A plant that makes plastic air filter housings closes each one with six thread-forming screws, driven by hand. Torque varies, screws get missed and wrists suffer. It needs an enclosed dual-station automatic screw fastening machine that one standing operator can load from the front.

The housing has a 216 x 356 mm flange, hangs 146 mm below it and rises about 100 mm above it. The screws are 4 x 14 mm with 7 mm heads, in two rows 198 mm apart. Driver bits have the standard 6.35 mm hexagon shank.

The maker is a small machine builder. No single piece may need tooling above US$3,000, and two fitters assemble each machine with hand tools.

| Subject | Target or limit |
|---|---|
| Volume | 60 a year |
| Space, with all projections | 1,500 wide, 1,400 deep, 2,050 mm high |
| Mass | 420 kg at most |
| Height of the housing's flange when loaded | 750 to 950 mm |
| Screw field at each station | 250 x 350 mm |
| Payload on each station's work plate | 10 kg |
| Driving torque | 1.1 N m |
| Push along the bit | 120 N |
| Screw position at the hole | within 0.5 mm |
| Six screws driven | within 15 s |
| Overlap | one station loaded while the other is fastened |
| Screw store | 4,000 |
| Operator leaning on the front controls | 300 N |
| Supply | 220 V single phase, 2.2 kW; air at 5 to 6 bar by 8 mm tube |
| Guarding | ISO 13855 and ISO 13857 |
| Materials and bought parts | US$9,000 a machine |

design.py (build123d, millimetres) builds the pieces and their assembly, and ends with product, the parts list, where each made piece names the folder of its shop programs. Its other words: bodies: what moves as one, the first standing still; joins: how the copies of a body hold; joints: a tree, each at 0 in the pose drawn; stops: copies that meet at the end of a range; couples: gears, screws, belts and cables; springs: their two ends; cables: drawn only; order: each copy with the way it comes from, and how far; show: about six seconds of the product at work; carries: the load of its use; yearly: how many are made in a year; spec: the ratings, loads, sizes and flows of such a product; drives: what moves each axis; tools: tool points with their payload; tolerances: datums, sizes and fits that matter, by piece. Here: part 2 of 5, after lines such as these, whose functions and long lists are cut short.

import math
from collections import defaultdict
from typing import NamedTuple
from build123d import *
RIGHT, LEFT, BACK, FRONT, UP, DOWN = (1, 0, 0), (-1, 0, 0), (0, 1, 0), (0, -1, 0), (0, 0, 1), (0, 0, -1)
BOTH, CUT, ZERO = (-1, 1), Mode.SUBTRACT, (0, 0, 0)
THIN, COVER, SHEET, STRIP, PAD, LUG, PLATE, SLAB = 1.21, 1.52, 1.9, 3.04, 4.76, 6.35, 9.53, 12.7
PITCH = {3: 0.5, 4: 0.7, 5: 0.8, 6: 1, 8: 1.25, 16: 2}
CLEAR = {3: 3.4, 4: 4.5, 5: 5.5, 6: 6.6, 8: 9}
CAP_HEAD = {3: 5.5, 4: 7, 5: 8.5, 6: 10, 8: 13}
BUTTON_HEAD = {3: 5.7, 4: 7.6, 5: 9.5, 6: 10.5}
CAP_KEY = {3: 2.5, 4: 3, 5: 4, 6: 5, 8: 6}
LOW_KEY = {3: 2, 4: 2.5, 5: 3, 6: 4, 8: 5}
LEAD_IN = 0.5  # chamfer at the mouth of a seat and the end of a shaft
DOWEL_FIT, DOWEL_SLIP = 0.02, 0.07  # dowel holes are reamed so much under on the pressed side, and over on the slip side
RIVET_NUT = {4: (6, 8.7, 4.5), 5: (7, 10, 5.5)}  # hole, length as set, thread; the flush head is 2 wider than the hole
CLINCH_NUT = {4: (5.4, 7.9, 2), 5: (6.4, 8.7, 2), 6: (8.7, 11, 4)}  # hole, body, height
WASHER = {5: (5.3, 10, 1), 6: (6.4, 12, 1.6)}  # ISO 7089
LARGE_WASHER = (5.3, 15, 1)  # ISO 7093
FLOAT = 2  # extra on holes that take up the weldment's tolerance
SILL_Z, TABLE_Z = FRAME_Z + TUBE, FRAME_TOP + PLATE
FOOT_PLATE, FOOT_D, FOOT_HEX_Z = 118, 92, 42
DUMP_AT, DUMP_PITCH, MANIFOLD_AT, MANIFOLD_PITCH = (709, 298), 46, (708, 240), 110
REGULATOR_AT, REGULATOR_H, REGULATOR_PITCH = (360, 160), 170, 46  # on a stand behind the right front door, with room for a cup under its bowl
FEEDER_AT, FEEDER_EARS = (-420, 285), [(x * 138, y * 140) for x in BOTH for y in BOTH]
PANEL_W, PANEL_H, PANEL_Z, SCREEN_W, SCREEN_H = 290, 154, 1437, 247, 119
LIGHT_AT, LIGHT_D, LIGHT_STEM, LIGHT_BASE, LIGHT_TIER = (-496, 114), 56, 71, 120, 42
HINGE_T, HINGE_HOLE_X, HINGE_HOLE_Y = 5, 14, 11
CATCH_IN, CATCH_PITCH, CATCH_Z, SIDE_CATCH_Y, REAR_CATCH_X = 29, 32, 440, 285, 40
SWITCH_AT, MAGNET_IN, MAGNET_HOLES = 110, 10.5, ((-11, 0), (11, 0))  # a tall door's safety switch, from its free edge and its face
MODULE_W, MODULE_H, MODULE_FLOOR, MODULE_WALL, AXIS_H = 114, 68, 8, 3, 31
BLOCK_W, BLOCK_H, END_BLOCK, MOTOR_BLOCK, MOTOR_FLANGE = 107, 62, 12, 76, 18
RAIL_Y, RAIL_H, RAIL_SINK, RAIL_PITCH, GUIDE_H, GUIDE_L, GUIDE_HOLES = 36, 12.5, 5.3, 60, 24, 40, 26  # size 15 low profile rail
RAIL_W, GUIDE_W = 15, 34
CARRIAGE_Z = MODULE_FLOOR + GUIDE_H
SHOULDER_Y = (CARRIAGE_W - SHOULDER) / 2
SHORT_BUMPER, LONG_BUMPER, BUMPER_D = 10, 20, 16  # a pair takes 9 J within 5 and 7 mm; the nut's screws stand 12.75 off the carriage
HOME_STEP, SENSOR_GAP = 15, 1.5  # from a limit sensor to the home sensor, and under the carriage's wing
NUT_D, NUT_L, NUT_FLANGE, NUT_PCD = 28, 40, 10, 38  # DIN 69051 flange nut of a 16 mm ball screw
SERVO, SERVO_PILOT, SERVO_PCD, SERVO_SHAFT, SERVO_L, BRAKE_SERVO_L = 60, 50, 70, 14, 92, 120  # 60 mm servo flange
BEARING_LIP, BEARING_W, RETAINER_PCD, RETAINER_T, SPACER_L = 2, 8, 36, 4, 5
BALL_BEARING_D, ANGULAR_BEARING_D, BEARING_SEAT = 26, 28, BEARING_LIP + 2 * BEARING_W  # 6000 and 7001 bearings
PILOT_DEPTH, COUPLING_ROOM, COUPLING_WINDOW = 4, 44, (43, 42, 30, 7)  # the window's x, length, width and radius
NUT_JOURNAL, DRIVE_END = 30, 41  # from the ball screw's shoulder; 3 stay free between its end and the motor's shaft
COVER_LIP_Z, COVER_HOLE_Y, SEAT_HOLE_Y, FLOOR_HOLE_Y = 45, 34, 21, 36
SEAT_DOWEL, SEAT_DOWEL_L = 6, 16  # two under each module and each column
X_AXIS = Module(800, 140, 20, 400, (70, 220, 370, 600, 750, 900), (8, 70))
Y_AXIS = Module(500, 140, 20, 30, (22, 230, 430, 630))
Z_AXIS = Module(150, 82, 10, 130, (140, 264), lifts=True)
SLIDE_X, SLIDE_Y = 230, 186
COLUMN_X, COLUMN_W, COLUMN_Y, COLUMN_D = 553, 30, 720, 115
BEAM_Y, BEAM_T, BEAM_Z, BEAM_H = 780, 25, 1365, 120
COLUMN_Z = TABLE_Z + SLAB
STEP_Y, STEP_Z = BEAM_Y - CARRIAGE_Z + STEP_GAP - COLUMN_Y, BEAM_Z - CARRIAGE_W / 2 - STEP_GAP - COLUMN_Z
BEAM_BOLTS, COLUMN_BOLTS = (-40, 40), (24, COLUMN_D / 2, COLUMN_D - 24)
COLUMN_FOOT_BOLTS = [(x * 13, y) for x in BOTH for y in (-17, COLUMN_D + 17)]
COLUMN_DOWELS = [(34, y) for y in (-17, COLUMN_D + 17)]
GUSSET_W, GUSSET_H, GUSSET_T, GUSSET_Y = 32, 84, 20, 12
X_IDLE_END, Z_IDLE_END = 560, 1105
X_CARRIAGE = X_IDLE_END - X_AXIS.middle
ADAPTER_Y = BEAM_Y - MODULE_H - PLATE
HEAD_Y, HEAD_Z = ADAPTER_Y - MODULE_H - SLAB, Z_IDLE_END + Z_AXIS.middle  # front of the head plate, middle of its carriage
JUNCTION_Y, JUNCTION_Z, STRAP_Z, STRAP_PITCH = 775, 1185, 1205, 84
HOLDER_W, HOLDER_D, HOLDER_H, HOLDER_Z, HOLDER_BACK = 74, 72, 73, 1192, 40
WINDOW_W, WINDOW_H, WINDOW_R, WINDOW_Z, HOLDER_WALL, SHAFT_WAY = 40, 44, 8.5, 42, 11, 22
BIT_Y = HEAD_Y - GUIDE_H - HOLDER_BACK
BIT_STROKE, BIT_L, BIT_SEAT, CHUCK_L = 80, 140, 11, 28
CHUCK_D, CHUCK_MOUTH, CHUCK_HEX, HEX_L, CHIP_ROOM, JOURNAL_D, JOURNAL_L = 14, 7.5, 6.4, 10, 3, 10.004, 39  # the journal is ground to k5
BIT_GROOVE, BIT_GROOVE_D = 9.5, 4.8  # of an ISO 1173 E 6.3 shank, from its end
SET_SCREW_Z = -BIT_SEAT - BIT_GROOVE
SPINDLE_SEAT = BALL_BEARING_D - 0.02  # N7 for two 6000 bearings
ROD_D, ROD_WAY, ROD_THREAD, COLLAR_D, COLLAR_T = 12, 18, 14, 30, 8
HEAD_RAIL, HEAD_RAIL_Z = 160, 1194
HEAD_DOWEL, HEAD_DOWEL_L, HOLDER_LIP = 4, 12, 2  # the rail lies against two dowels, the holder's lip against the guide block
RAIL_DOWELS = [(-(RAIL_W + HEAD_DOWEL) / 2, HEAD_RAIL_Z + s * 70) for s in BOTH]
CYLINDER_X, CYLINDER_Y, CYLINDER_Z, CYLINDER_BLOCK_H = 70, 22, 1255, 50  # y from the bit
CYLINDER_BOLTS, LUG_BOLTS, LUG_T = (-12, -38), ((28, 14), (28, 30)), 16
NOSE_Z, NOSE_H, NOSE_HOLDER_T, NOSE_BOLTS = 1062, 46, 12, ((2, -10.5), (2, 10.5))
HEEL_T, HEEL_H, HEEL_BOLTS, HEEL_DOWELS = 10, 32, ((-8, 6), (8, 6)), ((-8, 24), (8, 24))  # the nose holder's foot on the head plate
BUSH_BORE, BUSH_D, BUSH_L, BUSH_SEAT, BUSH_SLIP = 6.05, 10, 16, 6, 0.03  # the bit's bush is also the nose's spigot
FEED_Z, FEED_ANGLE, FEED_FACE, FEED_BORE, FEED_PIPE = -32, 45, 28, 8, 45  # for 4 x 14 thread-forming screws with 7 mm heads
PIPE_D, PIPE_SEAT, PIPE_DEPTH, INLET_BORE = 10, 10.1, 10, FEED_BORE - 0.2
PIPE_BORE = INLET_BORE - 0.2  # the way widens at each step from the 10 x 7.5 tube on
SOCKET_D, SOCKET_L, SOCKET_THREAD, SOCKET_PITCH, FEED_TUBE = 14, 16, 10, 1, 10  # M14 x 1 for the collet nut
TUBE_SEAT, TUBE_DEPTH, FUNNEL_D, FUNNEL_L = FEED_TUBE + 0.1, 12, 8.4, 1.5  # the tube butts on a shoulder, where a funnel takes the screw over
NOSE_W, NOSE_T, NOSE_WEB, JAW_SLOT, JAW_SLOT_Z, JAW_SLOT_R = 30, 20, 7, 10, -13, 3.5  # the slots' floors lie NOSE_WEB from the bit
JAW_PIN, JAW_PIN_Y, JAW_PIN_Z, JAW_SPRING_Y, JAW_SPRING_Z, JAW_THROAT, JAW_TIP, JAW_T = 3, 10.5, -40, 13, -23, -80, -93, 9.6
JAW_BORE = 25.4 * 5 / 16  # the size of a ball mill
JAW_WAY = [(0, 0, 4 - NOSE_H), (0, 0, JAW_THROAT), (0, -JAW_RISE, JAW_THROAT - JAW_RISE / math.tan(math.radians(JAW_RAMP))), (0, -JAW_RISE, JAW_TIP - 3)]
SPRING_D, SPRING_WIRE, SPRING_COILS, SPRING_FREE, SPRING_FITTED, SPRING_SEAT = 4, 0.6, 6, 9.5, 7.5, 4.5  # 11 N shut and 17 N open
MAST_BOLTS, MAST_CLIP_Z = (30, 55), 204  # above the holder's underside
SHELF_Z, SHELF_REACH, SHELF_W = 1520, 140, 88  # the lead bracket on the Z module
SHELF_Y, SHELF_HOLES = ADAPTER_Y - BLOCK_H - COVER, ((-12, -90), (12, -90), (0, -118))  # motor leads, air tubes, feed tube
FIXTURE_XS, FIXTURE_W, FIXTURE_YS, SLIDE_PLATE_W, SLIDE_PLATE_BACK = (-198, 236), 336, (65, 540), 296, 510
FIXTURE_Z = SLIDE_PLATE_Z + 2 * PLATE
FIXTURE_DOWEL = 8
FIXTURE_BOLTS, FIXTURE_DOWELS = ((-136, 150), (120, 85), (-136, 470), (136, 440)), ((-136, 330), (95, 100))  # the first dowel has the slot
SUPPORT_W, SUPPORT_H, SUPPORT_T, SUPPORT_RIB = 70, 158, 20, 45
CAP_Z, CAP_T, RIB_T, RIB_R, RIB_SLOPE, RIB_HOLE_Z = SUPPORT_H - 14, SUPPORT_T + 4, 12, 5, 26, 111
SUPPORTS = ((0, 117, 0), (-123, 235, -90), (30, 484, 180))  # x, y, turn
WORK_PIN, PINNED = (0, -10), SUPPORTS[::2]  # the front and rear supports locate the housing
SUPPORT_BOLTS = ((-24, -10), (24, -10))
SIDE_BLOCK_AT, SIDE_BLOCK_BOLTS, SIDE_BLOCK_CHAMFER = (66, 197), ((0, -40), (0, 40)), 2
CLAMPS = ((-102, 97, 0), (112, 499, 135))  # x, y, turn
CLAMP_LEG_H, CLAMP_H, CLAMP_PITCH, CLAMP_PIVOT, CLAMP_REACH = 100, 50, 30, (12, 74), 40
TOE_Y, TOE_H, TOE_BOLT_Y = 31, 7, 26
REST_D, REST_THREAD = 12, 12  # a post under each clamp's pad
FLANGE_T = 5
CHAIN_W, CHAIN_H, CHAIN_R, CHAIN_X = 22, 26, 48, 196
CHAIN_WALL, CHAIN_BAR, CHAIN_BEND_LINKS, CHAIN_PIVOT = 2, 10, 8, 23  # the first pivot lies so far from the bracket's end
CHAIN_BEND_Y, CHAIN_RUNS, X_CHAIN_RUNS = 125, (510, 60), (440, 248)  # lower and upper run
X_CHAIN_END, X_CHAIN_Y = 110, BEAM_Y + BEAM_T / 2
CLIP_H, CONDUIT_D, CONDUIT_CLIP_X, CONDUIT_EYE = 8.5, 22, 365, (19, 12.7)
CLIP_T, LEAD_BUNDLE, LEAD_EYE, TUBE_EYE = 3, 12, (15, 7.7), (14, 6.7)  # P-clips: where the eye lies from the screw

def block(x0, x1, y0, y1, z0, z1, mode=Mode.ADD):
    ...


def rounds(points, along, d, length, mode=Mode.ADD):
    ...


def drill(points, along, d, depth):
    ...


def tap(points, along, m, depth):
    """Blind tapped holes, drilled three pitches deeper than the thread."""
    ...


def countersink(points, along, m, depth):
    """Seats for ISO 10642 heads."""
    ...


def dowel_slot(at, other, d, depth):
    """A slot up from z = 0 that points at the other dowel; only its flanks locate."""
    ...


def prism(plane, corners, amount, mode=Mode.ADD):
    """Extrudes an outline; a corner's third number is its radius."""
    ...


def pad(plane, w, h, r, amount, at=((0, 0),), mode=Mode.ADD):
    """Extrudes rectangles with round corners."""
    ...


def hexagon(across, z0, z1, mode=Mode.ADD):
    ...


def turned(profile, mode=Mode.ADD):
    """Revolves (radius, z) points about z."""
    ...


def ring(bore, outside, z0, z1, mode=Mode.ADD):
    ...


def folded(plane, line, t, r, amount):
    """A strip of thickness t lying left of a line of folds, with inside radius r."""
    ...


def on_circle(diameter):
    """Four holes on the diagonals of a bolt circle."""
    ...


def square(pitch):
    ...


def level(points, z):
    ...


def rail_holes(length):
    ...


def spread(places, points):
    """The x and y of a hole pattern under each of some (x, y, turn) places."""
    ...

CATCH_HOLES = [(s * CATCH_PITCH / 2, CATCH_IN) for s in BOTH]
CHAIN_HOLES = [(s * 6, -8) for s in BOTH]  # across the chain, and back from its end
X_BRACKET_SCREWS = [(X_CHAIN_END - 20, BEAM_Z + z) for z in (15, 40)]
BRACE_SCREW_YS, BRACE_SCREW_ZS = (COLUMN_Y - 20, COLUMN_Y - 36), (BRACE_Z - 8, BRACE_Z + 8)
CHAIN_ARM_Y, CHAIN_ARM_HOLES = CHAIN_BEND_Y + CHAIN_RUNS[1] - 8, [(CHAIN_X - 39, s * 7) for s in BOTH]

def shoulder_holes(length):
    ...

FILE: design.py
# ---------------------------------------------------------------- gantry

def column(side):
    """Origin under the middle of the front face; the beam lies in the notch at the top."""
    seat, top, notch = BEAM_Z - BEAM_H / 2 - COLUMN_Z, BEAM_Z + BEAM_H / 2 - COLUMN_Z, BEAM_Y + BEAM_T - COLUMN_Y
    with BuildPart() as bar:
        prism(Plane.YZ.offset(-COLUMN_W / 2), [(0, 0), (COLUMN_D, 0), (COLUMN_D, top), (notch, top), (notch, seat), (0, seat)], COLUMN_W)
        drill([(0, COLUMN_D, BEAM_Z - COLUMN_Z + z) for z in BEAM_BOLTS], FRONT, CLEAR[8], COLUMN_D - notch)
        tap([(0, y, 0) for y in COLUMN_BOLTS], UP, 8, 20)
        tap([(0, 0, z - COLUMN_Z) for z in BRACE_SCREW_ZS], BACK, 5, 11)
        countersink([(-side * COLUMN_W / 2, GUSSET_Y, 45)], (side, 0, 0), 6, COLUMN_W)
        if side < 0:
            tap([(-COLUMN_W / 2, JUNCTION_Y - COLUMN_Y + s * STRAP_PITCH / 2, STRAP_Z - COLUMN_Z) for s in BOTH], RIGHT, 4, 10)
        else:
            block(-COLUMN_W / 2, COLUMN_W / 2, 0, STEP_Y, STEP_Z, seat, CUT)
    return bar.part


def make_column_left():
    return column(-1)


def make_column_right():
    return column(1)


def make_column_foot():
    """Origin under the column's middle, +x outward; it has a gusset hole for either hand."""
    near, far = [(x, y - COLUMN_D / 2) for x, y in COLUMN_DOWELS]
    with BuildPart() as foot:
        pad(Plane.XY, 72, COLUMN_D + 62, 3, SLAB, [(11, 0)])
        drill([(x, y - COLUMN_D / 2, 0) for x, y in COLUMN_FOOT_BOLTS], UP, CLEAR[8], SLAB)
        drill([near], UP, SEAT_DOWEL + DOWEL_SLIP, SLAB)
        dowel_slot(far, near, SEAT_DOWEL, SLAB)
        countersink([(0, y - COLUMN_D / 2, 0) for y in COLUMN_BOLTS], UP, 8, SLAB)
        countersink([(COLUMN_W / 2 + 16, s * (COLUMN_D / 2 - GUSSET_Y), 0) for s in BOTH], UP, 6, SLAB)
    return foot.part


def make_column_gusset():
    with BuildPart() as gusset:
        prism(Plane.XY.offset(-GUSSET_T / 2), [(0, 0), (GUSSET_W, 0), (GUSSET_W, 16), (8, GUSSET_H), (0, GUSSET_H)], GUSSET_T)
        tap([(16, 0, 0)], BACK, 6, 14)
        tap([(0, 45, 0)], RIGHT, 6, 12)
    return gusset.part


def make_beam():
    with BuildPart() as beam:
        Box(2 * COLUMN_X + COLUMN_W, BEAM_T, BEAM_H)
        drill([(s * COLUMN_X, BEAM_T / 2, z) for s in BOTH for z in BEAM_BOLTS], FRONT, 8, BEAM_T)
        tap([(X_IDLE_END - x, -BEAM_T / 2, s * SEAT_HOLE_Y) for x in X_AXIS.seats for s in BOTH], BACK, 6, 14)
        drill([(X_IDLE_END - x, -BEAM_T / 2, -y) for x, y in X_AXIS.dowels], BACK, SEAT_DOWEL - DOWEL_FIT, BEAM_T)
        tap([(X_CHAIN_END + X_CHAIN_RUNS[0] - X_CHAIN_RUNS[1] + b, a, BEAM_H / 2) for a, b in CHAIN_HOLES], DOWN, 4, 10)
        tap([(CONDUIT_CLIP_X, 0, BEAM_H / 2)], DOWN, 5, 11)
    return beam.part


def make_junction_strap():
    with BuildPart() as strap:
        folded(Plane.XZ.offset(-25), [(-50, 0), (-30, 0), (-30, 28), (30, 28), (30, 0), (50, 0)], THIN, 1.5, 50)
        drill([(s * STRAP_PITCH / 2, 0, 0) for s in BOTH], UP, CLEAR[4], THIN)
    return strap.part


def make_adapter_plate():
    """Joins the X carriage to the Z base; origin on the Z axis at the beam's height, z toward the front."""
    a, b, h, low = -MODULE_W / 2, X_CARRIAGE + X_AXIS.carriage / 2, 76, -134
    with BuildPart() as plate:
        prism(Plane.XY, [(a, low, 4), (-a, low, 4), (-a, -h, 6), (b, -h, 4), (b, h, 4), (a, h, 4)], PLATE)
        countersink([(X_CARRIAGE + x, y, PLATE) for x, y in shoulder_holes(X_AXIS.carriage)], DOWN, 6, PLATE)
        drill([(X_CARRIAGE, s * SHOULDER_Y, PLATE) for s in BOTH], DOWN, 5 + DOWEL_SLIP, PLATE)
        drill([(s * SEAT_HOLE_Y, Z_IDLE_END + z - BEAM_Z, PLATE) for s in BOTH for z in Z_AXIS.seats], DOWN, 6, PLATE)
        drill([(-y, Z_IDLE_END + z - BEAM_Z, PLATE) for z, y in Z_AXIS.dowels], DOWN, SEAT_DOWEL - DOWEL_FIT, PLATE)
        drill([(x, z - BEAM_Z, PLATE) for x, z in X_BRACKET_SCREWS], DOWN, 5, PLATE)
    return plate.part


def make_x_chain_bracket():
    top, reach = BEAM_H / 2 + 2 * CHAIN_R, X_CHAIN_Y - ADAPTER_Y
    with BuildPart() as bracket:
        folded(Plane.YZ.offset(-20), [(0, 3), (0, top - STRIP), (reach + 15, top - STRIP)], STRIP, STRIP, 40)
        drill([(0, 0, z - BEAM_Z) for _, z in X_BRACKET_SCREWS], FRONT, CLEAR[5], STRIP)
        drill([(20 + b, reach + a, top) for a, b in CHAIN_HOLES], DOWN, CLINCH_NUT[4][0], STRIP)
    return bracket.part


# ---------------------------------------------------------------- head

def make_head_plate():
    """Origin on the middle of the Z carriage, y up, z toward the front; the narrow arm carries the nose."""
    tip, low, right = NOSE_Z - HEAD_Z, CYLINDER_Z - CYLINDER_BLOCK_H - HEAD_Z, CYLINDER_X + 15
    with BuildPart() as plate:
        prism(Plane.XY, [(-17, tip, 2), (17, tip, 2), (17, low, 6), (right, low, 3), (right, 41, 4), (-76, 41, 4), (-76, -41, 4), (-17, -41, 6)], SLAB)
        countersink([(y, x, SLAB) for x, y in shoulder_holes(Z_AXIS.carriage)], DOWN, 6, SLAB)
        drill([(s * SHOULDER_Y, 0, SLAB) for s in BOTH], DOWN, 5 + DOWEL_SLIP, SLAB)
        drill([(0, HEAD_RAIL_Z - HEAD_Z + z, SLAB) for z in rail_holes(HEAD_RAIL)], DOWN, 4, SLAB)
        drill([(x, z - HEAD_Z, SLAB) for x, z in RAIL_DOWELS] + [(x, tip + z, SLAB) for x, z in HEEL_DOWELS], DOWN, HEAD_DOWEL - DOWEL_FIT, SLAB)
        countersink([(CYLINDER_X, CYLINDER_Z - HEAD_Z + z, 0) for z in CYLINDER_BOLTS], UP, 5, SLAB)
        countersink([(x, tip + z, 0) for x, z in HEEL_BOLTS], UP, 4, SLAB)
    return plate.part


def make_driver_holder():
    """Origin on the spindle at the underside; motor on top, bearings below, coupling in the window."""
    with BuildPart() as holder:
        block(-HOLDER_W / 2, HOLDER_W / 2, HOLDER_BACK - HOLDER_D, HOLDER_BACK, 0, HOLDER_H)
        drill([(0, 0, HOLDER_H)], DOWN, SERVO_PILOT, PILOT_DEPTH)
        drill([ZERO], UP, SPINDLE_SEAT, 2 * BEARING_W)
        mouths = holder.edges().filter_by(GeomType.CIRCLE).sort_by(Axis.Z)
        chamfer([mouths[0], mouths[-1]], LEAD_IN)
        block(-HOLDER_W / 2, -GUIDE_W / 2, HOLDER_BACK, HOLDER_BACK + HOLDER_LIP, 0, HOLDER_H)
        drill([(0, 0, HOLDER_H)], DOWN, SHAFT_WAY, HOLDER_H - WINDOW_Z)
        drill([ZERO], UP, 21, WINDOW_Z)
        pad(Plane.XZ.offset(HOLDER_WALL - HOLDER_BACK), WINDOW_W, WINDOW_H, WINDOW_R, HOLDER_D, [(0, WINDOW_Z)], CUT)
        drill([(x, HOLDER_BACK, WINDOW_Z + z) for x, z in square(GUIDE_HOLES)], FRONT, CLEAR[4], HOLDER_WALL)
        tap(level(on_circle(SERVO_PCD), HOLDER_H), DOWN, 5, 11)
        tap(level(LUG_BOLTS, 0), UP, 5, 11)
        tap([(-HOLDER_W / 2, 0, z) for z in MAST_BOLTS], RIGHT, 4, 9)
    return holder.part


def make_spindle():
    """Origin on the shoulder under its bearings; the chuck takes a 6.35 mm hexagon bit to ISO 1173."""
    chuck, journal = CHUCK_D / 2, JOURNAL_D / 2
    with BuildPart() as spindle:
        turned([(0, -CHUCK_L), (chuck, -CHUCK_L), (chuck, 0), (journal, 0), (journal, JOURNAL_L), (0, JOURNAL_L)])
        ends = spindle.edges().filter_by(GeomType.CIRCLE).sort_by(Axis.Z)
        chamfer([ends[0], ends[-1]], LEAD_IN)
        drill([(0, 0, -CHUCK_L)], UP, CHUCK_MOUTH, CHUCK_L - BIT_SEAT - HEX_L)
        hexagon(CHUCK_HEX, -BIT_SEAT - HEX_L, -BIT_SEAT, CUT)
        drill([(0, 0, -CHUCK_L)], UP, CHUCK_HEX + 0.1, CHUCK_L - BIT_SEAT + CHIP_ROOM)  # pilot of the broach
        drill([(0, -chuck, SET_SCREW_Z)], BACK, 4, chuck)  # M4 set screw in the bit's groove
    return spindle.part


def make_spindle_spacer():
    with BuildPart() as spacer:
        ring(10.1, 14, 0, 11)
    return spacer.part


def make_cylinder_block():
    """Origin on the cylinder's axis at the top face."""
    back = HEAD_Y - BIT_Y - CYLINDER_Y
    with BuildPart() as mount:
        block(-15, 15, -15, back, -CYLINDER_BLOCK_H, 0)
        drill([ZERO], DOWN, 16, 20)  # M16 x 1.5 nose of an ISO 6432 cylinder
        drill([(0, 0, -CYLINDER_BLOCK_H)], UP, ROD_WAY, CYLINDER_BLOCK_H - 20)
        tap([(0, back, z) for z in CYLINDER_BOLTS], FRONT, 5, 12)
    return mount.part


def make_push_rod():
    """Lengthens the piston rod; origin under the collar, which bears on the lug."""
    top = CYLINDER_Z - 22 - HOLDER_Z - 4
    with BuildPart() as rod:
        rounds([ZERO], UP, COLLAR_D, COLLAR_T)
        chamfer(rod.edges().filter_by(GeomType.CIRCLE), LEAD_IN)
        rounds([ZERO], UP, ROD_D, top)
        chamfer(rod.edges().sort_by(Axis.Z)[-1], LEAD_IN)
        drill([ZERO], UP, 6 - PITCH[6], top)
        drill([ZERO], UP, 6, ROD_THREAD)  # M6 from both ends
        drill([(0, 0, top)], DOWN, 6, ROD_THREAD)
    return rod.part


def make_push_lug():
    with BuildPart() as lug:
        block(20, CYLINDER_X + 14, CYLINDER_Y - 15, CYLINDER_Y + 15, -LUG_T, 0)
        drill(level(LUG_BOLTS, 0), DOWN, CLEAR[5], LUG_T)
        drill([(CYLINDER_X, CYLINDER_Y, 0)], DOWN, CLEAR[6], LUG_T)
    return lug.part


def make_nose_holder():
    """Two screws from above free the nose; the bit then drops out through the bore for the nose's spigot."""
    back = HEAD_Y - BIT_Y
    with BuildPart() as holder:
        block(-15, 15, -16, back, 0, NOSE_HOLDER_T)
        block(-15, 15, back - HEEL_T, back, 0, HEEL_H)
        drill([ZERO], UP, BUSH_D + BUSH_SLIP, NOSE_HOLDER_T)
        chamfer(holder.edges().filter_by(GeomType.CIRCLE).sort_by(Axis.Z)[0], LEAD_IN)
        drill(level(NOSE_BOLTS, 0), UP, CLEAR[4], NOSE_HOLDER_T)
        tap([(x, back, z) for x, z in HEEL_BOLTS], FRONT, 4, 14)
        drill([(x, back, z) for x, z in HEEL_DOWELS], FRONT, HEAD_DOWEL + DOWEL_FIT, HEEL_T)
    return holder.part


def make_lead_mast():  # takes the pull of the spindle motor's leads off its plugs
    with BuildPart() as mast:
        low, high = MAST_BOLTS[0] - 9, MAST_CLIP_Z + 9
        pad(Plane.XY, 18, high - low, 3, STRIP, [(0, (low + high) / 2)])
        drill([(0, z, 0) for z in MAST_BOLTS], UP, CLEAR[4], STRIP)
        drill([(0, MAST_CLIP_Z, 0)], UP, 4, STRIP)
    return mast.part


def make_lead_bracket():
    """Holds the head's leads and the feed tube on the X carriage; origin on the Z cover, at the height of the shelf."""
    bolts = Z_IDLE_END + Z_AXIS.cover_holes[-1][0] - SHELF_Z
    with BuildPart() as bracket:
        folded(Plane.YZ.offset(-SHELF_W / 2), [(0, bolts - 16), (0, 0), (-SHELF_REACH, 0)], SHEET, SHEET, SHELF_W)
        drill([(s * COVER_HOLE_Y, 0, bolts) for s in BOTH], FRONT, CLEAR[4], SHEET)
        drill(level(SHELF_HOLES, 0), DOWN, CLINCH_NUT[4][0], SHEET)
    return bracket.part


def feed_point(along, across=0):
    """x and z in the nose, measured up the feed inlet from where it meets the bit's bore."""
    a = math.radians(FEED_ANGLE)
    return -along * math.sin(a) + across * math.cos(a), FEED_Z + along * math.cos(a) + across * math.sin(a)


FEED_WAY = Vector(-math.sin(math.radians(FEED_ANGLE)), 0, math.cos(math.radians(FEED_ANGLE)))
FEED_MOUTH = Vector(0, 0, FEED_Z) + FEED_WAY * FEED_FACE

def make_nose():
    """Origin on the bit's axis at the top face."""
    x, lip, slope = NOSE_T / 2, feed_point(FEED_FACE, -8.5), math.tan(math.radians(FEED_ANGLE))
    with BuildPart() as nose:
        prism(Plane.XZ.offset(-NOSE_W / 2), [(x, 0), (lip[0] - lip[1] / slope, 0), lip, (-x, lip[1] + (lip[0] + x) / slope, 6), (-x, -NOSE_H), (x, -NOSE_H)], NOSE_W)
        drill([ZERO], DOWN, FEED_BORE, NOSE_H)
        drill([ZERO], DOWN, BUSH_D - DOWEL_FIT, BUSH_SEAT)
        drill([FEED_MOUTH], -FEED_WAY, INLET_BORE, FEED_FACE)
        drill([FEED_MOUTH], -FEED_WAY, PIPE_SEAT, PIPE_DEPTH)
        for s in BOTH:
            pad(Plane.XZ.offset(s * NOSE_WEB), JAW_SLOT, NOSE_H, JAW_SLOT_R, s * NOSE_W, [(0, JAW_SLOT_Z - NOSE_H / 2)], CUT)
            drill([(0, s * JAW_SPRING_Y, JAW_SPRING_Z)], (0, -s, 0), SPRING_SEAT, SPRING_FITTED)
        drill([(x, s * JAW_PIN_Y, JAW_PIN_Z) for s in BOTH], LEFT, JAW_PIN - DOWEL_FIT, NOSE_T)
        tap(level(NOSE_BOLTS, 0), DOWN, 4, 8)
    return nose.part


def make_jaw():
    """In the nose's coordinates; the spring lifts the tail until the heel meets the nose, and a screw's head wedges the tips apart."""
    heel = -NOSE_H
    with BuildPart() as jaw:
        prism(Plane.YZ.offset(-JAW_T / 2), [(0, JAW_TIP), (4, JAW_TIP), (8, -78), (15, -50), (15, -17), (8.5, -17), (7.4, -38), (7.4, heel - 2, 1.6), (3, heel), (0, heel)], JAW_T)
        for a, b in zip(JAW_WAY, JAW_WAY[1:]):
            drill([a], Vector(b) - Vector(a), JAW_BORE, math.dist(a, b))
        with Locations(*JAW_WAY[1:3]):
            Sphere(JAW_BORE / 2, rotation=(0, 90, -90), mode=CUT)
        drill([(JAW_T / 2, JAW_PIN_Y, JAW_PIN_Z)], LEFT, JAW_PIN + 0.1, JAW_T)
        drill([(0, JAW_SPRING_Y, JAW_SPRING_Z)], FRONT, SPRING_SEAT, SPRING_FITTED)
    return jaw.part


def make_jaw_spring():
    with BuildPart() as spring:
        ring(SPRING_D - 2 * SPRING_WIRE, SPRING_D, 0, SPRING_FITTED)
    return spring.part


def make_feed_pipe():
    with BuildPart() as pipe:
        rounds([ZERO], UP, PIPE_D, FEED_PIPE)
        rounds([(0, 0, FEED_PIPE)], DOWN, SOCKET_D, SOCKET_L)
        chamfer(pipe.edges().sort_by(Axis.Z)[-1], LEAD_IN)
        drill([ZERO], UP, PIPE_BORE, FEED_PIPE)
        drill([(0, 0, FEED_PIPE)], DOWN, TUBE_SEAT, TUBE_DEPTH)
        with Locations((0, 0, FEED_PIPE - TUBE_DEPTH - FUNNEL_L / 2)):
            Cone(PIPE_BORE / 2, FUNNEL_D / 2, FUNNEL_L, mode=CUT)
    return pipe.part


# ---------------------------------------------------------------- fixtures

def fixture_blank(width, back):
    """Both plates have their origin on the fixture's centre line, ahead of the plate at the cabinet's front."""
    pad(Plane.XY, width, back - FIXTURE_YS[0], 3, PLATE, [(0, (back + FIXTURE_YS[0]) / 2)])


def make_slide_plate():
    """Drilled for the carriage of either station."""
    carriages = [(s * SLIDE_X - x, SLIDE_Y + Y_AXIS.middle, 90) for s, x in zip(BOTH, FIXTURE_XS)]
    with BuildPart() as plate:
        fixture_blank(SLIDE_PLATE_W, SLIDE_PLATE_BACK)
        countersink(level(spread(carriages, shoulder_holes(Y_AXIS.carriage)), PLATE), DOWN, 6, PLATE)
        drill(level(spread(carriages, [(0, s * SHOULDER_Y) for s in BOTH]), PLATE), DOWN, 5 + DOWEL_SLIP, PLATE)
        drill(level(FIXTURE_BOLTS, PLATE), DOWN, 6, PLATE)
        drill(level(FIXTURE_DOWELS, PLATE), DOWN, FIXTURE_DOWEL - DOWEL_FIT, PLATE)
    return plate.part


NEST_BOLTS = spread(SUPPORTS, SUPPORT_BOLTS) + spread([(*SIDE_BLOCK_AT, 0)], SIDE_BLOCK_BOLTS)
LEG_BOLTS = spread(CLAMPS, [(a * CLAMP_PITCH / 2, b * TOE_BOLT_Y) for a in BOTH for b in BOTH])
REST_BOLTS = spread(CLAMPS, [(0, CLAMP_REACH)])


def make_fixture_plate():
    with BuildPart() as plate:
        fixture_blank(FIXTURE_W, FIXTURE_YS[1])
        countersink(level(NEST_BOLTS, 0), UP, 6, PLATE)
        countersink(level(REST_BOLTS, 0), UP, 5, PLATE)
        drill(level(LEG_BOLTS, 0), UP, 4, PLATE)
        drill(level(FIXTURE_BOLTS, 0), UP, CLEAR[6], PLATE)
        drill(level(FIXTURE_DOWELS[1:], 0), UP, FIXTURE_DOWEL + DOWEL_SLIP, PLATE)
        dowel_slot(*FIXTURE_DOWELS, FIXTURE_DOWEL, PLATE)
        drill([(s * x, CHAIN_ARM_Y + y, 0) for s in BOTH for x, y in CHAIN_ARM_HOLES], UP, 5, PLATE)
    return plate.part


def make_support():
    """A ribbed pillar under the housing's flange; its back lies on y = 0."""
    with BuildPart() as support:
        prism(Plane.YZ.offset(-SUPPORT_W / 2), [(0, 0), (0, SUPPORT_H), (-CAP_T, SUPPORT_H), (-CAP_T, CAP_Z), (-SUPPORT_RIB, CAP_Z - RIB_SLOPE), (-SUPPORT_RIB, 0)], SUPPORT_W)
        pad(Plane.XZ.offset(SUPPORT_T), SUPPORT_W, 2 * CAP_Z, RIB_R, SUPPORT_RIB, [(s * (SUPPORT_W + RIB_T) / 2, 0) for s in BOTH], CUT)
        tap(level(SUPPORT_BOLTS, 0), UP, 6, 18)
        tap([(*WORK_PIN, SUPPORT_H)], DOWN, 5, 12)
        tap([(0, -SUPPORT_RIB, RIB_HOLE_Z)], BACK, 5, 10)
    return support.part


def make_side_block():
    with BuildPart() as rest:
        block(-17.5, 17.5, -60, 60, 0, 42)
        chamfer(rest.edges().filter_by(Axis.Y).group_by(Axis.Z)[-1], SIDE_BLOCK_CHAMFER)
        tap(level(SIDE_BLOCK_BOLTS, 0), UP, 6, 18)
    return rest.part


def make_clamp_leg():
    half = [(TOE_Y, 0), (TOE_Y, TOE_H), (20, TOE_H, 2.1), (20, CLAMP_LEG_H)]
    with BuildPart() as leg:
        prism(Plane.YZ.offset(-6), half + [(-y, *rest) for y, *rest in half[::-1]], 12)
        drill([(0, s * TOE_BOLT_Y, 0) for s in BOTH], UP, CLEAR[4], TOE_H)
        tap([(0, s * CLAMP_PITCH / 2, CLAMP_LEG_H) for s in BOTH], DOWN, 5, 12)
    return leg.part


def make_clamp_rest():
    with BuildPart() as post:
        rounds([ZERO], UP, REST_D, SUPPORT_H)
        chamfer(post.edges().filter_by(GeomType.CIRCLE), LEAD_IN)
        tap([ZERO], UP, 5, REST_THREAD)
    return post.part


CHAIN_ARM_T = TABLE_Z + 2 * CHAIN_R - FIXTURE_Z


def make_chain_arm():
    """Origin under the chain's end screws; -x points to the fixture."""
    with BuildPart() as arm:
        block(-47, 13, -14, 14, 0, CHAIN_ARM_T)
        drill([(x - CHAIN_X, y, 0) for x, y in CHAIN_ARM_HOLES], UP, CLEAR[5], CHAIN_ARM_T)
        drill([(a, 0, 0) for a, _ in CHAIN_HOLES], UP, 4, CHAIN_ARM_T)
    return arm.part


# ---------------------------------------------------------------- standard parts

def shank(m, length):
    return [(0, -length), (0.38 * m, -length), (m / 2, 0.12 * m - length)]


def make_cap_screw(m, length):
    r = CAP_HEAD[m] / 2
    with BuildPart() as screw:
        turned([*shank(m, length), (m / 2, 0), (r, 0), (r, 0.9 * m), (0.9 * r, m), (0, m)])
        hexagon(CAP_KEY[m], 0.45 * m, m, CUT)
    return screw.part


def make_button_screw(m, length):
    r = BUTTON_HEAD[m] / 2
    with BuildPart() as screw:
        turned([*shank(m, length), (m / 2, 0), (r, 0), (r, 0.1 * m), (0.8 * r, 0.35 * m), (0.48 * r, 0.55 * m), (0, 0.55 * m)])
        hexagon(LOW_KEY[m], 0.2 * m, m, CUT)
    return screw.part


def make_countersunk_screw(m, length):
    with BuildPart() as screw:
        turned([*shank(m, length), (m / 2, -0.62 * m), (1.12 * m, 0), (0, 0)])
        hexagon(LOW_KEY[m], -0.44 * m, 0, CUT)
    return screw.part


def make_set_screw():
    with BuildPart() as screw:
        turned([*shank(4, 4), (2, 0), (0, 0)])
        hexagon(2, -2, 0, CUT)
    return screw.part


def nut(m, across, height):
    with BuildPart() as piece:
        hexagon(across, 0, height)
        drill([ZERO], UP, m, height)
    return piece.part


def make_foot_nut():
    return nut(16, 24, 14.8)


def nylon_insert_nut(m, across, height, whole):
    with BuildPart() as piece:
        hexagon(across, 0, height)
        turned([(0, height), (0.47 * across, height), (0.4 * across, whole), (0, whole)])
        drill([ZERO], UP, m, whole)
    return piece.part


def make_gantry_nut():
    return nylon_insert_nut(8, 13, 6.8, 9.2)


def make_fan_nut():
    return nylon_insert_nut(4, 7, 3.2, 5)


def make_bearing_nut():
    with BuildPart() as piece:
        pad(Plane.XY, 19, 19, 3, 8)
        drill([ZERO], UP, 12, 8)
        drill([(9.5, 0, 4)], LEFT, 1.5, 1.5)  # socket of its set screw
    return piece.part


def make_bulkhead_nut():
    return nut(16, 19, 4)


def make_button_nut():
    return nut(19, 22, 3)


def make_panel_nut():
    return nut(22, 27, 5)


def dowel(d, length):
    with BuildPart() as pin:
        rounds([ZERO], UP, d, length)
        chamfer(pin.edges().filter_by(GeomType.CIRCLE), d / 10)
    return pin.part


def make_carriage_dowel():
    return dowel(5, 16)


def make_fixture_dowel():
    return dowel(FIXTURE_DOWEL, 18)


def make_seat_dowel():
    return dowel(SEAT_DOWEL, SEAT_DOWEL_L)


def make_head_dowel():
    return dowel(HEAD_DOWEL, HEAD_DOWEL_L)


def make_jaw_pin():
    return dowel(JAW_PIN, NOSE_T)


def sleeve(bore, outside, length):
    with BuildPart() as piece:
        ring(bore, outside, 0, length)
    return piece.part


def make_ball_bearing_inner():
    with BuildPart() as race:
        ring(10, 15.1, 0, BEARING_W)
        ring(13.4, 15.1, 2.4, 5.6, CUT)  # ball track
    return race.part


def make_ball_bearing_outer():
    with BuildPart() as race:
        ring(15.3, BALL_BEARING_D, 0, BEARING_W)
        ring(13.5, 15.3, 2.45, 5.55)  # the balls
    return race.part


def make_angular_bearing_inner():
    return sleeve(12, 17.1, BEARING_W)


def make_angular_bearing_outer():
    return sleeve(17.3, ANGULAR_BEARING_D, BEARING_W)


def make_guide_bush():
    with BuildPart() as bush:
        ring(BUSH_BORE, BUSH_D, 0, BUSH_L)
        chamfer(bush.edges().filter_by(GeomType.CIRCLE), 0.4)
    return bush.part


def make_collet_nut():
    """Seats on the feed pipe's end at z = 0; the collet above grips the tube's outside."""
    with BuildPart() as piece:
        hexagon(16, -7, 2)
        turned([(0, 2), (7.5, 2), (6, 14), (0, 14)])
        drill([ZERO], DOWN, SOCKET_D, 7)
        drill([ZERO], UP, FEED_TUBE, 14)
    return piece.part


def make_board_standoff():
    return sleeve(3, 4.2, 8)


def make_lock_washer():
    return sleeve(4.3, 8, 0.5)


def make_locating_pin():
    with BuildPart() as pin:
        turned([*shank(5, 10), (2.5, 0), (4, 0), (4, 5), (2, 9), (0, 9)])
        hexagon(2.5, 6, 9, CUT)
    return pin.part


def make_circlip():
    with BuildPart() as clip:
        ring(9.6, 13.4, 0, 1)
        block(-1, 1, 0, 8, 0, 1, CUT)
    return clip.part


def make_clinch_nut(m):
    hole, body, height = CLINCH_NUT[m]
    with BuildPart() as piece:
        turned([(m / 2, -0.9), (hole / 2, -0.9), (hole / 2, 0), (body / 2, 0), (body / 2, height), (m / 2, height)])
    return piece.part


def make_rivet_nut(m):  # without the collar that folds out behind the wall
    hole, length, threaded = RIVET_NUT[m]
    neck = m / 2 + 0.3
    with BuildPart() as piece:
        turned([(neck, 0), (hole / 2 + 1, 0), (hole / 2, -1), (hole / 2, -length), (m / 2, -length), (m / 2, threaded - length), (neck, threaded - length)])
    return piece.part


def make_washer(m):
    return sleeve(*WASHER[m])


def make_large_washer():
    return sleeve(*LARGE_WASHER)


def make_fan_stud():
    with BuildPart() as stud:
        turned([(0, 0), (2, 0), (2, 11.5), (1.55, 12), (0, 12)])
    return stud.part


def grommet(t):
    with BuildPart() as piece:
        turned([(15, 2), (21, 2), (21, 0), (18, 0), (18, -t), (19, -t), (17.5, -t - 3), (15, -t - 3)])
    return piece.part


def make_grommet():
    return grommet(PLATE)


def make_sheet_grommet():
    return grommet(SHEET)


def make_cable_clip():
    """The leads run along x."""
    with BuildPart() as clip:
        pad(Plane.XY, 26, 18, 2, 1.5)
        block(-4, 4, -4, 4, 0, 4)
        rounds([(-4, 0, CLIP_H)], RIGHT, 16, 8)
        drill([(-4, 0, CLIP_H)], RIGHT, 13.4, 8)
    return clip.part


def p_clip(d, eye, m):
    """Origin under its screw; what it holds runs along x."""
    with BuildPart() as clip:
        block(-6, 6, -7, eye[0] + 2, 0, CLIP_T)
        rounds([(-6, *eye)], RIGHT, d + 3, 12)
        drill([(-6, *eye)], RIGHT, d, 12)
        drill([ZERO], UP, CLEAR[m], CLIP_T)
        drill([ZERO], UP, m + 2.4, 1)
    return clip.part


def make_conduit_clip():
    return p_clip(CONDUIT_D, CONDUIT_EYE, 5)


def make_bundle_clip():
    return p_clip(CONDUIT_D, CONDUIT_EYE, 4)


def make_lead_clip():
    return p_clip(LEAD_BUNDLE, LEAD_EYE, 4)


def make_tube_clip():
    return p_clip(FEED_TUBE, TUBE_EYE, 4)


def make_weld_stud():
    with BuildPart() as stud:
        turned([(0, 0), (3, 0), (3, 0.8), (2, 0.8), (2, 9.5), (1.55, 10), (0, 10)])  # with the collar of its weld
    return stud.part


def make_clip_nut():
    return make_fan_nut()


def make_earth_lug():
    with BuildPart() as lug:
        ring(4.3, 9, 0, 1)
        block(-2.5, 2.5, 3, 10, 0, 1)
        block(-2.5, 2.5, 10, 18, 0, 5)
    return lug.part


# ---------------------------------------------------------------- bought drive units

def rail_section(play):
    w, n, h = RAIL_W / 2 + play, 5.8 + play, RAIL_H + play
    half = [(w, 0), (w, 5), (n, 6.5), (n, 8.5), (w, 10), (w, h)]
    return half + [(-y, z) for y, z in half[::-1]]


def profile_rail(length):
    with BuildPart() as rail:
        prism(Plane.YZ.offset(-length / 2), rail_section(0), length)
        with Locations(*[(x, 0, RAIL_H) for x in rail_holes(length)]):
            CounterBoreHole(CLEAR[4] / 2, 3.75, RAIL_SINK)
    return rail.part


def make_x_rail():
    return profile_rail(X_AXIS.rail)


def make_y_rail():
    return profile_rail(Y_AXIS.rail)


def make_z_rail():
    return profile_rail(Z_AXIS.rail)


def make_head_rail():
    return profile_rail(HEAD_RAIL)


SHORT_GUIDE_HOLES = [(0, s * GUIDE_HOLES / 2) for s in BOTH]


def guide(length, holes):
    with BuildPart() as runner:
        block(8 - length / 2, length / 2 - 8, -GUIDE_W / 2, GUIDE_W / 2, 4.5, GUIDE_H)
        block(-length / 2, length / 2, -16.5, 16.5, 4.5, GUIDE_H - 1)  # end caps and wipers
        prism(Plane.YZ.offset(-length / 2), rail_section(0.1), length, CUT)
        drill(level(holes, GUIDE_H), DOWN, 4, 6.5)
    return runner.part


def make_guide_block():
    return guide(GUIDE_L, SHORT_GUIDE_HOLES)


def make_head_guide_block():
    return guide(57, square(GUIDE_HOLES))


def thread_length(axis):
    return axis.block + BEARING_LIP - END_BLOCK


def ball_screw(axis):
    """The shoulder for the fixed bearings lies on z = 0, the drive end above it."""
    end = -thread_length(axis)
    with BuildPart() as screw:
        turned([(0, DRIVE_END), (4.5, DRIVE_END), (5, DRIVE_END - LEAD_IN), (5, NUT_JOURNAL), (6, NUT_JOURNAL), (6, 0), (8, 0), (8, end + 1), (7, end), (5, end),
                (5, end - 8), (4.8, end - 8), (4.8, end - 9.1), (5, end - 9.1), (5, end - 10.5), (4.5, end - 11), (0, end - 11)])
    return screw.part


def make_x_ball_screw():
    return ball_screw(X_AXIS)


def make_y_ball_screw():
    return ball_screw(Y_AXIS)


def make_z_ball_screw():
    return ball_screw(Z_AXIS)


def make_ball_nut():
    """The flange seats on z = 0, the body lies below."""
    with BuildPart() as piece:
        turned([(8.1, NUT_FLANGE), (24, NUT_FLANGE), (24, 0), (NUT_D / 2, 0), (NUT_D / 2, 1 - NUT_L), (NUT_D / 2 - 1, -NUT_L), (8.1, -NUT_L)])
        block(-20, 20, -30, 30, -NUT_L, NUT_FLANGE, Mode.INTERSECT)
        drill(level(on_circle(NUT_PCD), 0), UP, CLEAR[5], NUT_FLANGE)
    return piece.part


def make_z_ball_nut():
    return make_ball_nut()


def servo_case(length):
    """The flange seats on z = 0 and the shaft points up; the power and encoder sockets face +y."""
    with BuildPart() as case:
        pad(Plane.XY, SERVO, SERVO, 4, 22 - length)
        pad(Plane.XY, SERVO - 3, SERVO - 3, 4, -length)  # encoder cap
        pad(Plane.XY.offset(-7), 22, 22, 5, -length, square(SERVO), CUT)
        turned([(0, 0), (SERVO_PILOT / 2 - 0.02, 0), (SERVO_PILOT / 2 - 0.02, 2.5), (SERVO_PILOT / 2 - 0.5, 3), (0, 3)])
        for z in (42 - length, 12 - length):
            block(-9, 9, 27, 42, z - 8, z + 8)
        drill(level(on_circle(SERVO_PCD), 0), DOWN, CLEAR[5], 7)
        drill([(0, 0, 3)], DOWN, SERVO_SHAFT + 0.1, 75)
        drill([(0, 0, -12)], DOWN, 31, 46)
    return case.part


def make_servo_motor():
    return servo_case(SERVO_L)


def make_brake_servo_motor():
    return servo_case(BRAKE_SERVO_L)


def make_servo_rotor():
    r = SERVO_SHAFT / 2
    with BuildPart() as rotor:
        turned([(0, 30), (r - 0.5, 30), (r, 29.5), (r, -12.1), (15, -12.1), (15, -57.9), (r, -57.9), (r, -70), (0, -70)])
    return rotor.part


def make_brake_servo_rotor():
    return make_servo_rotor()


def make_coupling():
    """Disc coupling with two slit clamp hubs: bore 10 from z = 0, bore 14 from z = 30; the discs clear both shafts."""
    with BuildPart() as coupling:
        turned([(5, 0), (15, 0), (15, 11), (13, 11), (13, 19), (15, 19), (15, 30), (7, 30), (7, 19), (7.5, 19), (7.5, 11), (5, 11)])
        for z in (0, 19):
            block(0, 15, -0.5, 0.5, z, z + 11, CUT)
            drill([(10.5, -5, z + 5.5)], FRONT, 6, 10)
            rounds([(10.5, -5, z + 5.5)], FRONT, 5.5, 3)  # head of the clamp screw
    return coupling.part


def bumper(length):
    with BuildPart() as piece:
        turned([*shank(4, 8), (2, 0), (BUMPER_D / 2, 0), (BUMPER_D / 2, length - 1), (BUMPER_D / 2 - 1, length), (0, length)])
    return piece.part


def make_short_bumper():
    return bumper(SHORT_BUMPER)


def make_long_bumper():
    return bumper(LONG_BUMPER)


def make_axis_sensor():
    """Lies on the base's flank with its face under the carriage's wing; origin at its screw."""
    with BuildPart() as sensor:
        block(-6, 6, -3.5, CARRIAGE_Z - SENSOR_GAP - MODULE_FLOOR / 2, 0, 7)
        drill([ZERO], UP, CLEAR[3], 7)
    return sensor.part


def make_bit():
    with BuildPart() as bit:
        turned([(0, -BIT_L), (0.6, -BIT_L), (2, 3 - BIT_L), (2, 28 - BIT_L), (3, 32 - BIT_L), (3, -20), (0, -20)])
        hexagon(6.35, -22, 0)
        turned([(BIT_GROOVE_D / 2, -BIT_GROOVE - 1.6), (4, -BIT_GROOVE - 3.3), (4, 3.3 - BIT_GROOVE), (BIT_GROOVE_D / 2, 1.6 - BIT_GROOVE)], CUT)
    return bit.part


CYLINDER_L = BIT_STROKE + 52


def make_bit_cylinder():
    """ISO 6432, bore 16: the shoulder lies on z = 0 and the rod points up."""
    with BuildPart() as barrel:
        turned([(3.1, 17), (7, 17), (8, 16), (8, 0), (10, 0), (10, -12), (8.7, -13), (8.7, 13 - CYLINDER_L), (10, 12 - CYLINDER_L), (10, -CYLINDER_L),
                (0, -CYLINDER_L), (0, 12 - CYLINDER_L), (8, 12 - CYLINDER_L), (8, -12), (3.1, -12)])
        drill([(10, 0, z) for z in (-6, 6 - CYLINDER_L)], LEFT, 5, 5)
        for z in (-26, -26 - BIT_STROKE):
            block(-3, 3, -8.2, -15, z - 10, z + 10)  # reed switches: screw seated, bit raised
    return barrel.part


def make_bit_piston():
    with BuildPart() as rod:
        turned([(0, 38), (2.4, 38), (3, 37.4), (3, -12 - BIT_STROKE), (7.9, -12 - BIT_STROKE), (7.9, 12 - CYLINDER_L), (0, 12 - CYLINDER_L)])
    return rod.part


def make_flow_control():
    """Elbow with an M5 stud; the tube leaves toward +x."""
    with BuildPart() as elbow:
        turned([*shank(5, 4), (2.5, 0), (4, 0), (4, 3), (5, 3), (5, 14), (2, 14), (2, 18), (3.5, 18), (3.5, 22), (0, 22)])
        rounds([(0, 0, 8.5)], RIGHT, 8.5, 14)
    return elbow.part


CLAMP_PORTS = [(0, -21, z) for z in (10, 36)]


def make_clamp_cylinder():
    """Lever clamp cylinder: the lever reaches toward +y, the ports face -y."""
    y, z = CLAMP_PIVOT
    with BuildPart() as body:
        pad(Plane.XY, 42, 42, 4, CLAMP_H)
        pad(Plane.XY, 6, 4, 0, CLAMP_H, [(a * 21, b * 6) for a in BOTH for b in BOTH], CUT)  # sensor grooves
        rounds([(0, -6, CLAMP_H)], UP, 10, 4)  # rod gland
        for s in BOTH:
            prism(Plane.YZ.offset(s * 6.1), [(y - 7, CLAMP_H), (y + 7, CLAMP_H), (y + 7, z + 7, 5), (y - 7, z + 7, 5)], s * 3.5)
        rounds([(-10, y, z)], RIGHT, 5, 20)
        drill(level(square(CLAMP_PITCH), 0), UP, CLEAR[5], CLAMP_H)
        drill(CLAMP_PORTS, BACK, 5, 5)
    return body.part


def make_clamp_lever():
    y, z = CLAMP_PIVOT
    work = SUPPORT_H + 2 * FLANGE_T - CLAMP_LEG_H
    with BuildPart() as lever:
        prism(Plane.YZ.offset(-6), [(y - 16, z - 5, 3), (y + 10, z - 5), (y + 18, z + 3), (CLAMP_REACH + 6, z + 3), (CLAMP_REACH + 6, z + 15, 2), (y + 6, z + 15), (y - 16, z + 5, 3)], 12)
        rounds([(0, CLAMP_REACH, work)], UP, 9, z + 3 - work)  # pressure pad
        drill([(-6, y, z)], RIGHT, 5.1, 12)
    return lever.part


def make_chain_end():
    """End bracket of a cable chain, which leaves toward -y."""
    with BuildPart() as end:
        prism(Plane.YZ.offset(-CHAIN_W / 2 - 2), [(0, 0), (0, 10), (-12, CHAIN_H), (-34, CHAIN_H, 11), (-34, 0, 11)], CHAIN_W + 4)
        block(-CHAIN_W / 2, CHAIN_W / 2, -34, 0, CHAIN_WALL, CHAIN_H, CUT)
        block(-CHAIN_W / 2, CHAIN_W / 2, -34, -18, 0, CHAIN_WALL, CUT)
        drill(level(CHAIN_HOLES, 0), UP, CLEAR[4], CHAIN_WALL)
    return end.part


def cable_chain(upper_run):
    """Origin in the middle of the bend. Upper run and bend ride with the carriage, and the lower run is drawn among the cables"""
    turn = 180 / CHAIN_BEND_LINKS
    pitch, rise = 2 * CHAIN_R * math.sin(math.radians(turn / 2)), CHAIN_R * math.cos(math.radians(turn / 2))
    inside, half = CHAIN_W / 2 - CHAIN_WALL, [(pitch / 2 - 0.4, CHAIN_H / 2), (pitch / 2 - 0.4, 0), (pitch / 2 - 3.2, -CHAIN_H / 2)]
    with BuildPart() as one_link:
        prism(Plane.YZ.offset(-CHAIN_W / 2), half + [(-y, z) for y, z in half[::-1]], CHAIN_W)
        block(-inside, inside, -pitch, pitch, CHAIN_WALL - CHAIN_H / 2, CHAIN_H / 2 - CHAIN_WALL, CUT)
        for s in BOTH:
            block(-inside, inside, s * CHAIN_BAR / 2, s * pitch, -CHAIN_H, CHAIN_H, CUT)
            rounds([(s * inside, pitch / 2, 0)], (s, 0, 0), 14, 1.5)  # pivot
    with BuildPart() as chain:
        with Locations(*[Pos(0, (k + 0.5) * pitch, CHAIN_R) for k in range(round((upper_run - CHAIN_PIVOT) / pitch))],
                       *[Rot((k + 0.5) * turn, 0, 0) * Pos(0, 0, rise) for k in range(CHAIN_BEND_LINKS)]):
            add(one_link.part)
    return chain.part


def make_x_chain():
    return cable_chain(X_CHAIN_RUNS[1])


def make_y_chain():
    return cable_chain(CHAIN_RUNS[1])


def make_screw_sensor():
    with BuildPart() as sensor:
        pad(Plane.XY.offset(-10), 36, 22, 4, 20, [(-6, 0)])
        drill([(0, 0, -10)], UP, 10.4, 20)
    return sensor.part


# ---------------------------------------------------------------- bought fittings

def make_levelling_foot():
    with BuildPart() as foot:
        turned([(0, 0), (FOOT_D / 2, 0), (FOOT_D / 2, 7), (FOOT_D / 2 - 8, 14), (16, 26), (10, 32), (8, 32), (8, 110), (0, 110)])
        hexagon(24, 32, FOOT_HEX_Z)
    return foot.part


def hinge_leaf(side):
    """Lies on z = 0 with the pin along y."""
    prism(Plane.XY, [(side * 0.5, -19), (side * 23, -19, 3), (side * 23, 19, 3), (side * 0.5, 19)], HINGE_T)
    countersink([(side * HINGE_HOLE_X, s * HINGE_HOLE_Y, HINGE_T) for s in BOTH], DOWN, 5, HINGE_T)


def make_hinge_frame_leaf():
    with BuildPart() as leaf:
        hinge_leaf(-1)
        block(-5.5, 5.5, -9.1, 9.1, 0, 10, CUT)
        rounds([(0, -19, HINGE_T), (0, 9.1, HINGE_T)], BACK, 9.6, 9.9)
        rounds([(0, -19, HINGE_T)], BACK, 4, 38)
    return leaf.part


def make_hinge_door_leaf():
    with BuildPart() as leaf:
        hinge_leaf(1)
        for s in BOTH:
            block(-5.5, 5.5, s * 9, s * 20, 0, 10, CUT)
        rounds([(0, -9, HINGE_T)], BACK, 9.6, 18)
        drill([(0, -9, HINGE_T)], BACK, 4.1, 18)
    return leaf.part


PULL_BOSSES = [(0, s * 36, -20) for s in BOTH]


def make_door_pull():
    with BuildPart() as pull:
        pad(Plane.XY, 46, 100, 4, 2)
        pad(Plane.XY, 38, 88, 2, -14)
        rounds(PULL_BOSSES, UP, 9, 6)
        pad(Plane.XY.offset(2), 34, 80, 3, -14, mode=CUT)
        drill(PULL_BOSSES, UP, 4, 7.2)
    return pull.part


def make_pull_clamp():
    """Straddles the cup and bears on the back of the door."""
    with BuildPart() as clamp:
        folded(Plane.XZ.offset(-12), [(-25, -THIN), (-25, -22), (25, -22), (25, -THIN)], 2, 1, 24)
        drill([(0, 0, -22)], UP, CLEAR[4], 2)
    return clamp.part


def make_door_catch():
    """Magnetic catch; the door's face lies on y = 0, the seat on z = 0."""
    with BuildPart() as catch:
        block(-23, 23, CATCH_IN - 8, CATCH_IN + 8, 0, 4)
        block(-11, 11, CATCH_IN - 8, CATCH_IN + 8, 0, 20)
        block(-11, 11, THIN, CATCH_IN, 9, 20)
        pad(Plane.XY, CLEAR[4], CLEAR[4] + 2 * FLOAT, 2.2, 4, CATCH_HOLES, CUT)  # slots, to set it against the door
    return catch.part


def make_door_switch():
    """The door's face lies on y = 0, the seat on z = 0."""
    with BuildPart() as switch:
        block(-23, 23, CATCH_IN - 7, CATCH_IN + 7, 0, 4)
        block(-11, 11, CATCH_IN - 7, CATCH_IN + 7, 0, 26)
        drill(level(CATCH_HOLES, 0), UP, CLEAR[4], 4)
    return switch.part


def make_door_magnet():
    with BuildPart() as magnet:
        pad(Plane.XY, 36, 13, 2, 18)
        drill(level(MAGNET_HOLES, 0), UP, 4, 8)
    return magnet.part


def make_air_bulkhead():
    with BuildPart() as union:
        turned([(4, 16), (7, 16), (7, 13), (6, 13), (6, 11), (8, 11), (8, -18), (4, -18)])
        hexagon(19, 0, 6)
        drill([ZERO], UP, 8, 6)
    return union.part


def make_filter_regulator():
    """Its back lies on z = 0, y is up, the origin is between its screws."""
    with BuildPart() as unit:
        block(-32, 32, -10, 95, 0, 8)
        block(-26, 26, 60, 100, 8, 60)
        rounds([(0, -20, 36)], BACK, 40, 80)  # bowl
        rounds([(0, -20, 36)], FRONT, 10, 14)  # drain cock
        rounds([(0, 100, 36)], BACK, 32, 42)  # knob
        rounds([(0, 80, 60)], UP, 38, 16)  # gauge and pressure switch
        drill([(s * REGULATOR_PITCH / 2, 0, 0) for s in BOTH], UP, 5, 8)
    return unit.part


def make_dump_valve():
    """Its back lies on z = 0, y is up, the origin is between its screws."""
    with BuildPart() as unit:
        block(-32, 32, -10, 60, 0, 8)
        block(-22, 22, 25, 65, 8, 44)
        block(-11, 11, 65, 110, 12, 40)  # coil
        rounds([(0, 45, 44)], UP, 16, 30)  # silencer
        drill([(s * DUMP_PITCH / 2, 0, 0) for s in BOTH], UP, 5, 8)
    return unit.part

def make_valve_manifold():
    with BuildPart() as unit:
        block(-62, 62, -28, 28, 0, 22)
        pad(Plane.XY.offset(22), 18, 90, 2, 28, [(x, -17) for x in range(-40, 41, 20)])
        drill([(s * MANIFOLD_PITCH / 2, 0, 0) for s in BOTH], UP, 5, 10)
    return unit.part


def make_feeder_case():
    with BuildPart() as case:
        prism(Plane.YZ.offset(-125), [(-175, 0), (175, 0), (175, 200), (70, 200), (70, 320, 12), (-175, 320, 12)], 250)
        pad(Plane.XY, 30, 30, 4, 4, FEEDER_EARS)
        drill(level(FEEDER_EARS, 0), UP, CLEAR[6], 4)
        block(-110, 110, -160, 55, 170, 320, CUT)
        block(-9, 9, 50, 70, 225, 275, CUT)
    return case.part


def make_feeder_hopper():
    """Sloping store with the lifting plate beside the track."""
    with BuildPart() as hopper:
        block(-110, 110, -160, 55, 170, 318)
        prism(Plane.XZ.offset(-53), [(-108, 318), (-108, 215), (-30, 172), (30, 172), (108, 215), (108, 318)], 211, CUT)
        block(9, 17, -150, 20, 172, 262)
        block(-9, 9, 50, 70, 225, 275, CUT)
    return hopper.part


def make_feeder_track():
    """Slotted rail, height plate and air-driven escapement with its outlet."""
    with BuildPart() as track:
        block(-8, 8, -150, 130, 225, 255)
        block(-2.2, 2.2, -150, 130, 238, 255, CUT)
        block(-6, 6, 25, 130, 260, 266)
        block(-35, 35, 130, 165, 200, 275)
        rounds([(35, 147, 250)], RIGHT, 20, 55)
        rounds([(-20, 165, 220)], BACK, 12, 20)
    return track.part


# ---------------------------------------------------------------- bought electrics

PANEL_STUDS = [(a * (PANEL_W / 2 - 17), b * 45, -12) for a in BOTH for b in BOTH]


def make_touch_panel():
    with BuildPart() as panel:
        pad(Plane.XY, PANEL_W, PANEL_H, 7, 6)
        chamfer(panel.edges().group_by(Axis.Z)[-1], 1.5)
        pad(Plane.XY.offset(6), SCREEN_W + 3, SCREEN_H + 3, 0, -1.5, mode=CUT)
        pad(Plane.XY, PANEL_W - 15, PANEL_H - 15, 3, -12)
        pad(Plane.XY, PANEL_W - 60, PANEL_H - 20, 3, -34)
        drill(PANEL_STUDS, UP, 4, 10)
    return panel.part


def make_touch_screen():
    with BuildPart() as screen:
        pad(Plane.XY.offset(4.5), SCREEN_W, SCREEN_H, 0, 1)
    return screen.part


def make_panel_clamp():
    x = PANEL_W / 2
    with BuildPart() as clamp:
        folded(Plane.XZ.offset(-55), [(x - 25, -14), (x, -14), (x, -THIN)], 2, 1, 110)
        drill([p for p in PANEL_STUDS if p[0] > 0], DOWN, CLEAR[4], 2)
    return clamp.part


def make_stack_light_base():
    r = LIGHT_D / 2
    with BuildPart() as base:
        turned([(0, -14), (11, -14), (11, 0), (22, 0), (22, 4), (15, 7), (15, LIGHT_STEM - 3), (r - 3, LIGHT_STEM), (r, LIGHT_STEM + 3), (r, LIGHT_BASE), (0, LIGHT_BASE)])
        rounds([(-21, 0, 42)], RIGHT, 38, 42)  # folding knuckle
        rounds([(-24, 0, 42)], RIGHT, 10, 48)
    return base.part


def light_tier():
    r = LIGHT_D / 2
    with BuildPart() as tier:
        turned([(0, 0), (r - 1, 0), (r, 1), (r, LIGHT_TIER - 1), (r - 1, LIGHT_TIER), (r - 3, LIGHT_TIER), (r - 3, 3), (8, 3), (8, 30), (0, 30)])
    return tier.part


def make_green_tier():
    return light_tier()


def make_yellow_tier():
    return light_tier()


def make_red_tier():
    return light_tier()


def make_stack_light_cap():
    with BuildPart() as cap:
        turned([(0, 0), (LIGHT_D / 2, 0), (LIGHT_D / 2, 3), (LIGHT_D / 2 - 4, 5), (0, 5)])
    return cap.part


def make_button_body():
    with BuildPart() as body:
        turned([(0, -34), (8, -34), (8, -16), (9.5, -16), (9.5, 0), (11.5, 0), (11, 2), (8.1, 2), (8.1, -2), (8.8, -2), (8.8, -4), (0, -4)])
    return body.part


def button_cap():
    with BuildPart() as cap:
        turned([(0, -4), (8.7, -4), (8.7, -2), (8, -2), (8, 2.5), (7, 3), (0, 3)])
    return cap.part


def make_green_button():
    return button_cap()


def make_red_button():
    return button_cap()


def make_stop_body():
    with BuildPart() as body:
        turned([(0, -42), (10, -42), (10, -13), (11, -13), (11, 0), (19, 0), (19, 3), (15, 7), (0, 7)])
    return body.part


def make_stop_head():
    with BuildPart() as head:
        turned([(0, 7), (10, 7), (10, 11), (22, 11), (22, 17), (18, 21), (10, 23), (0, 23)])
    return head.part
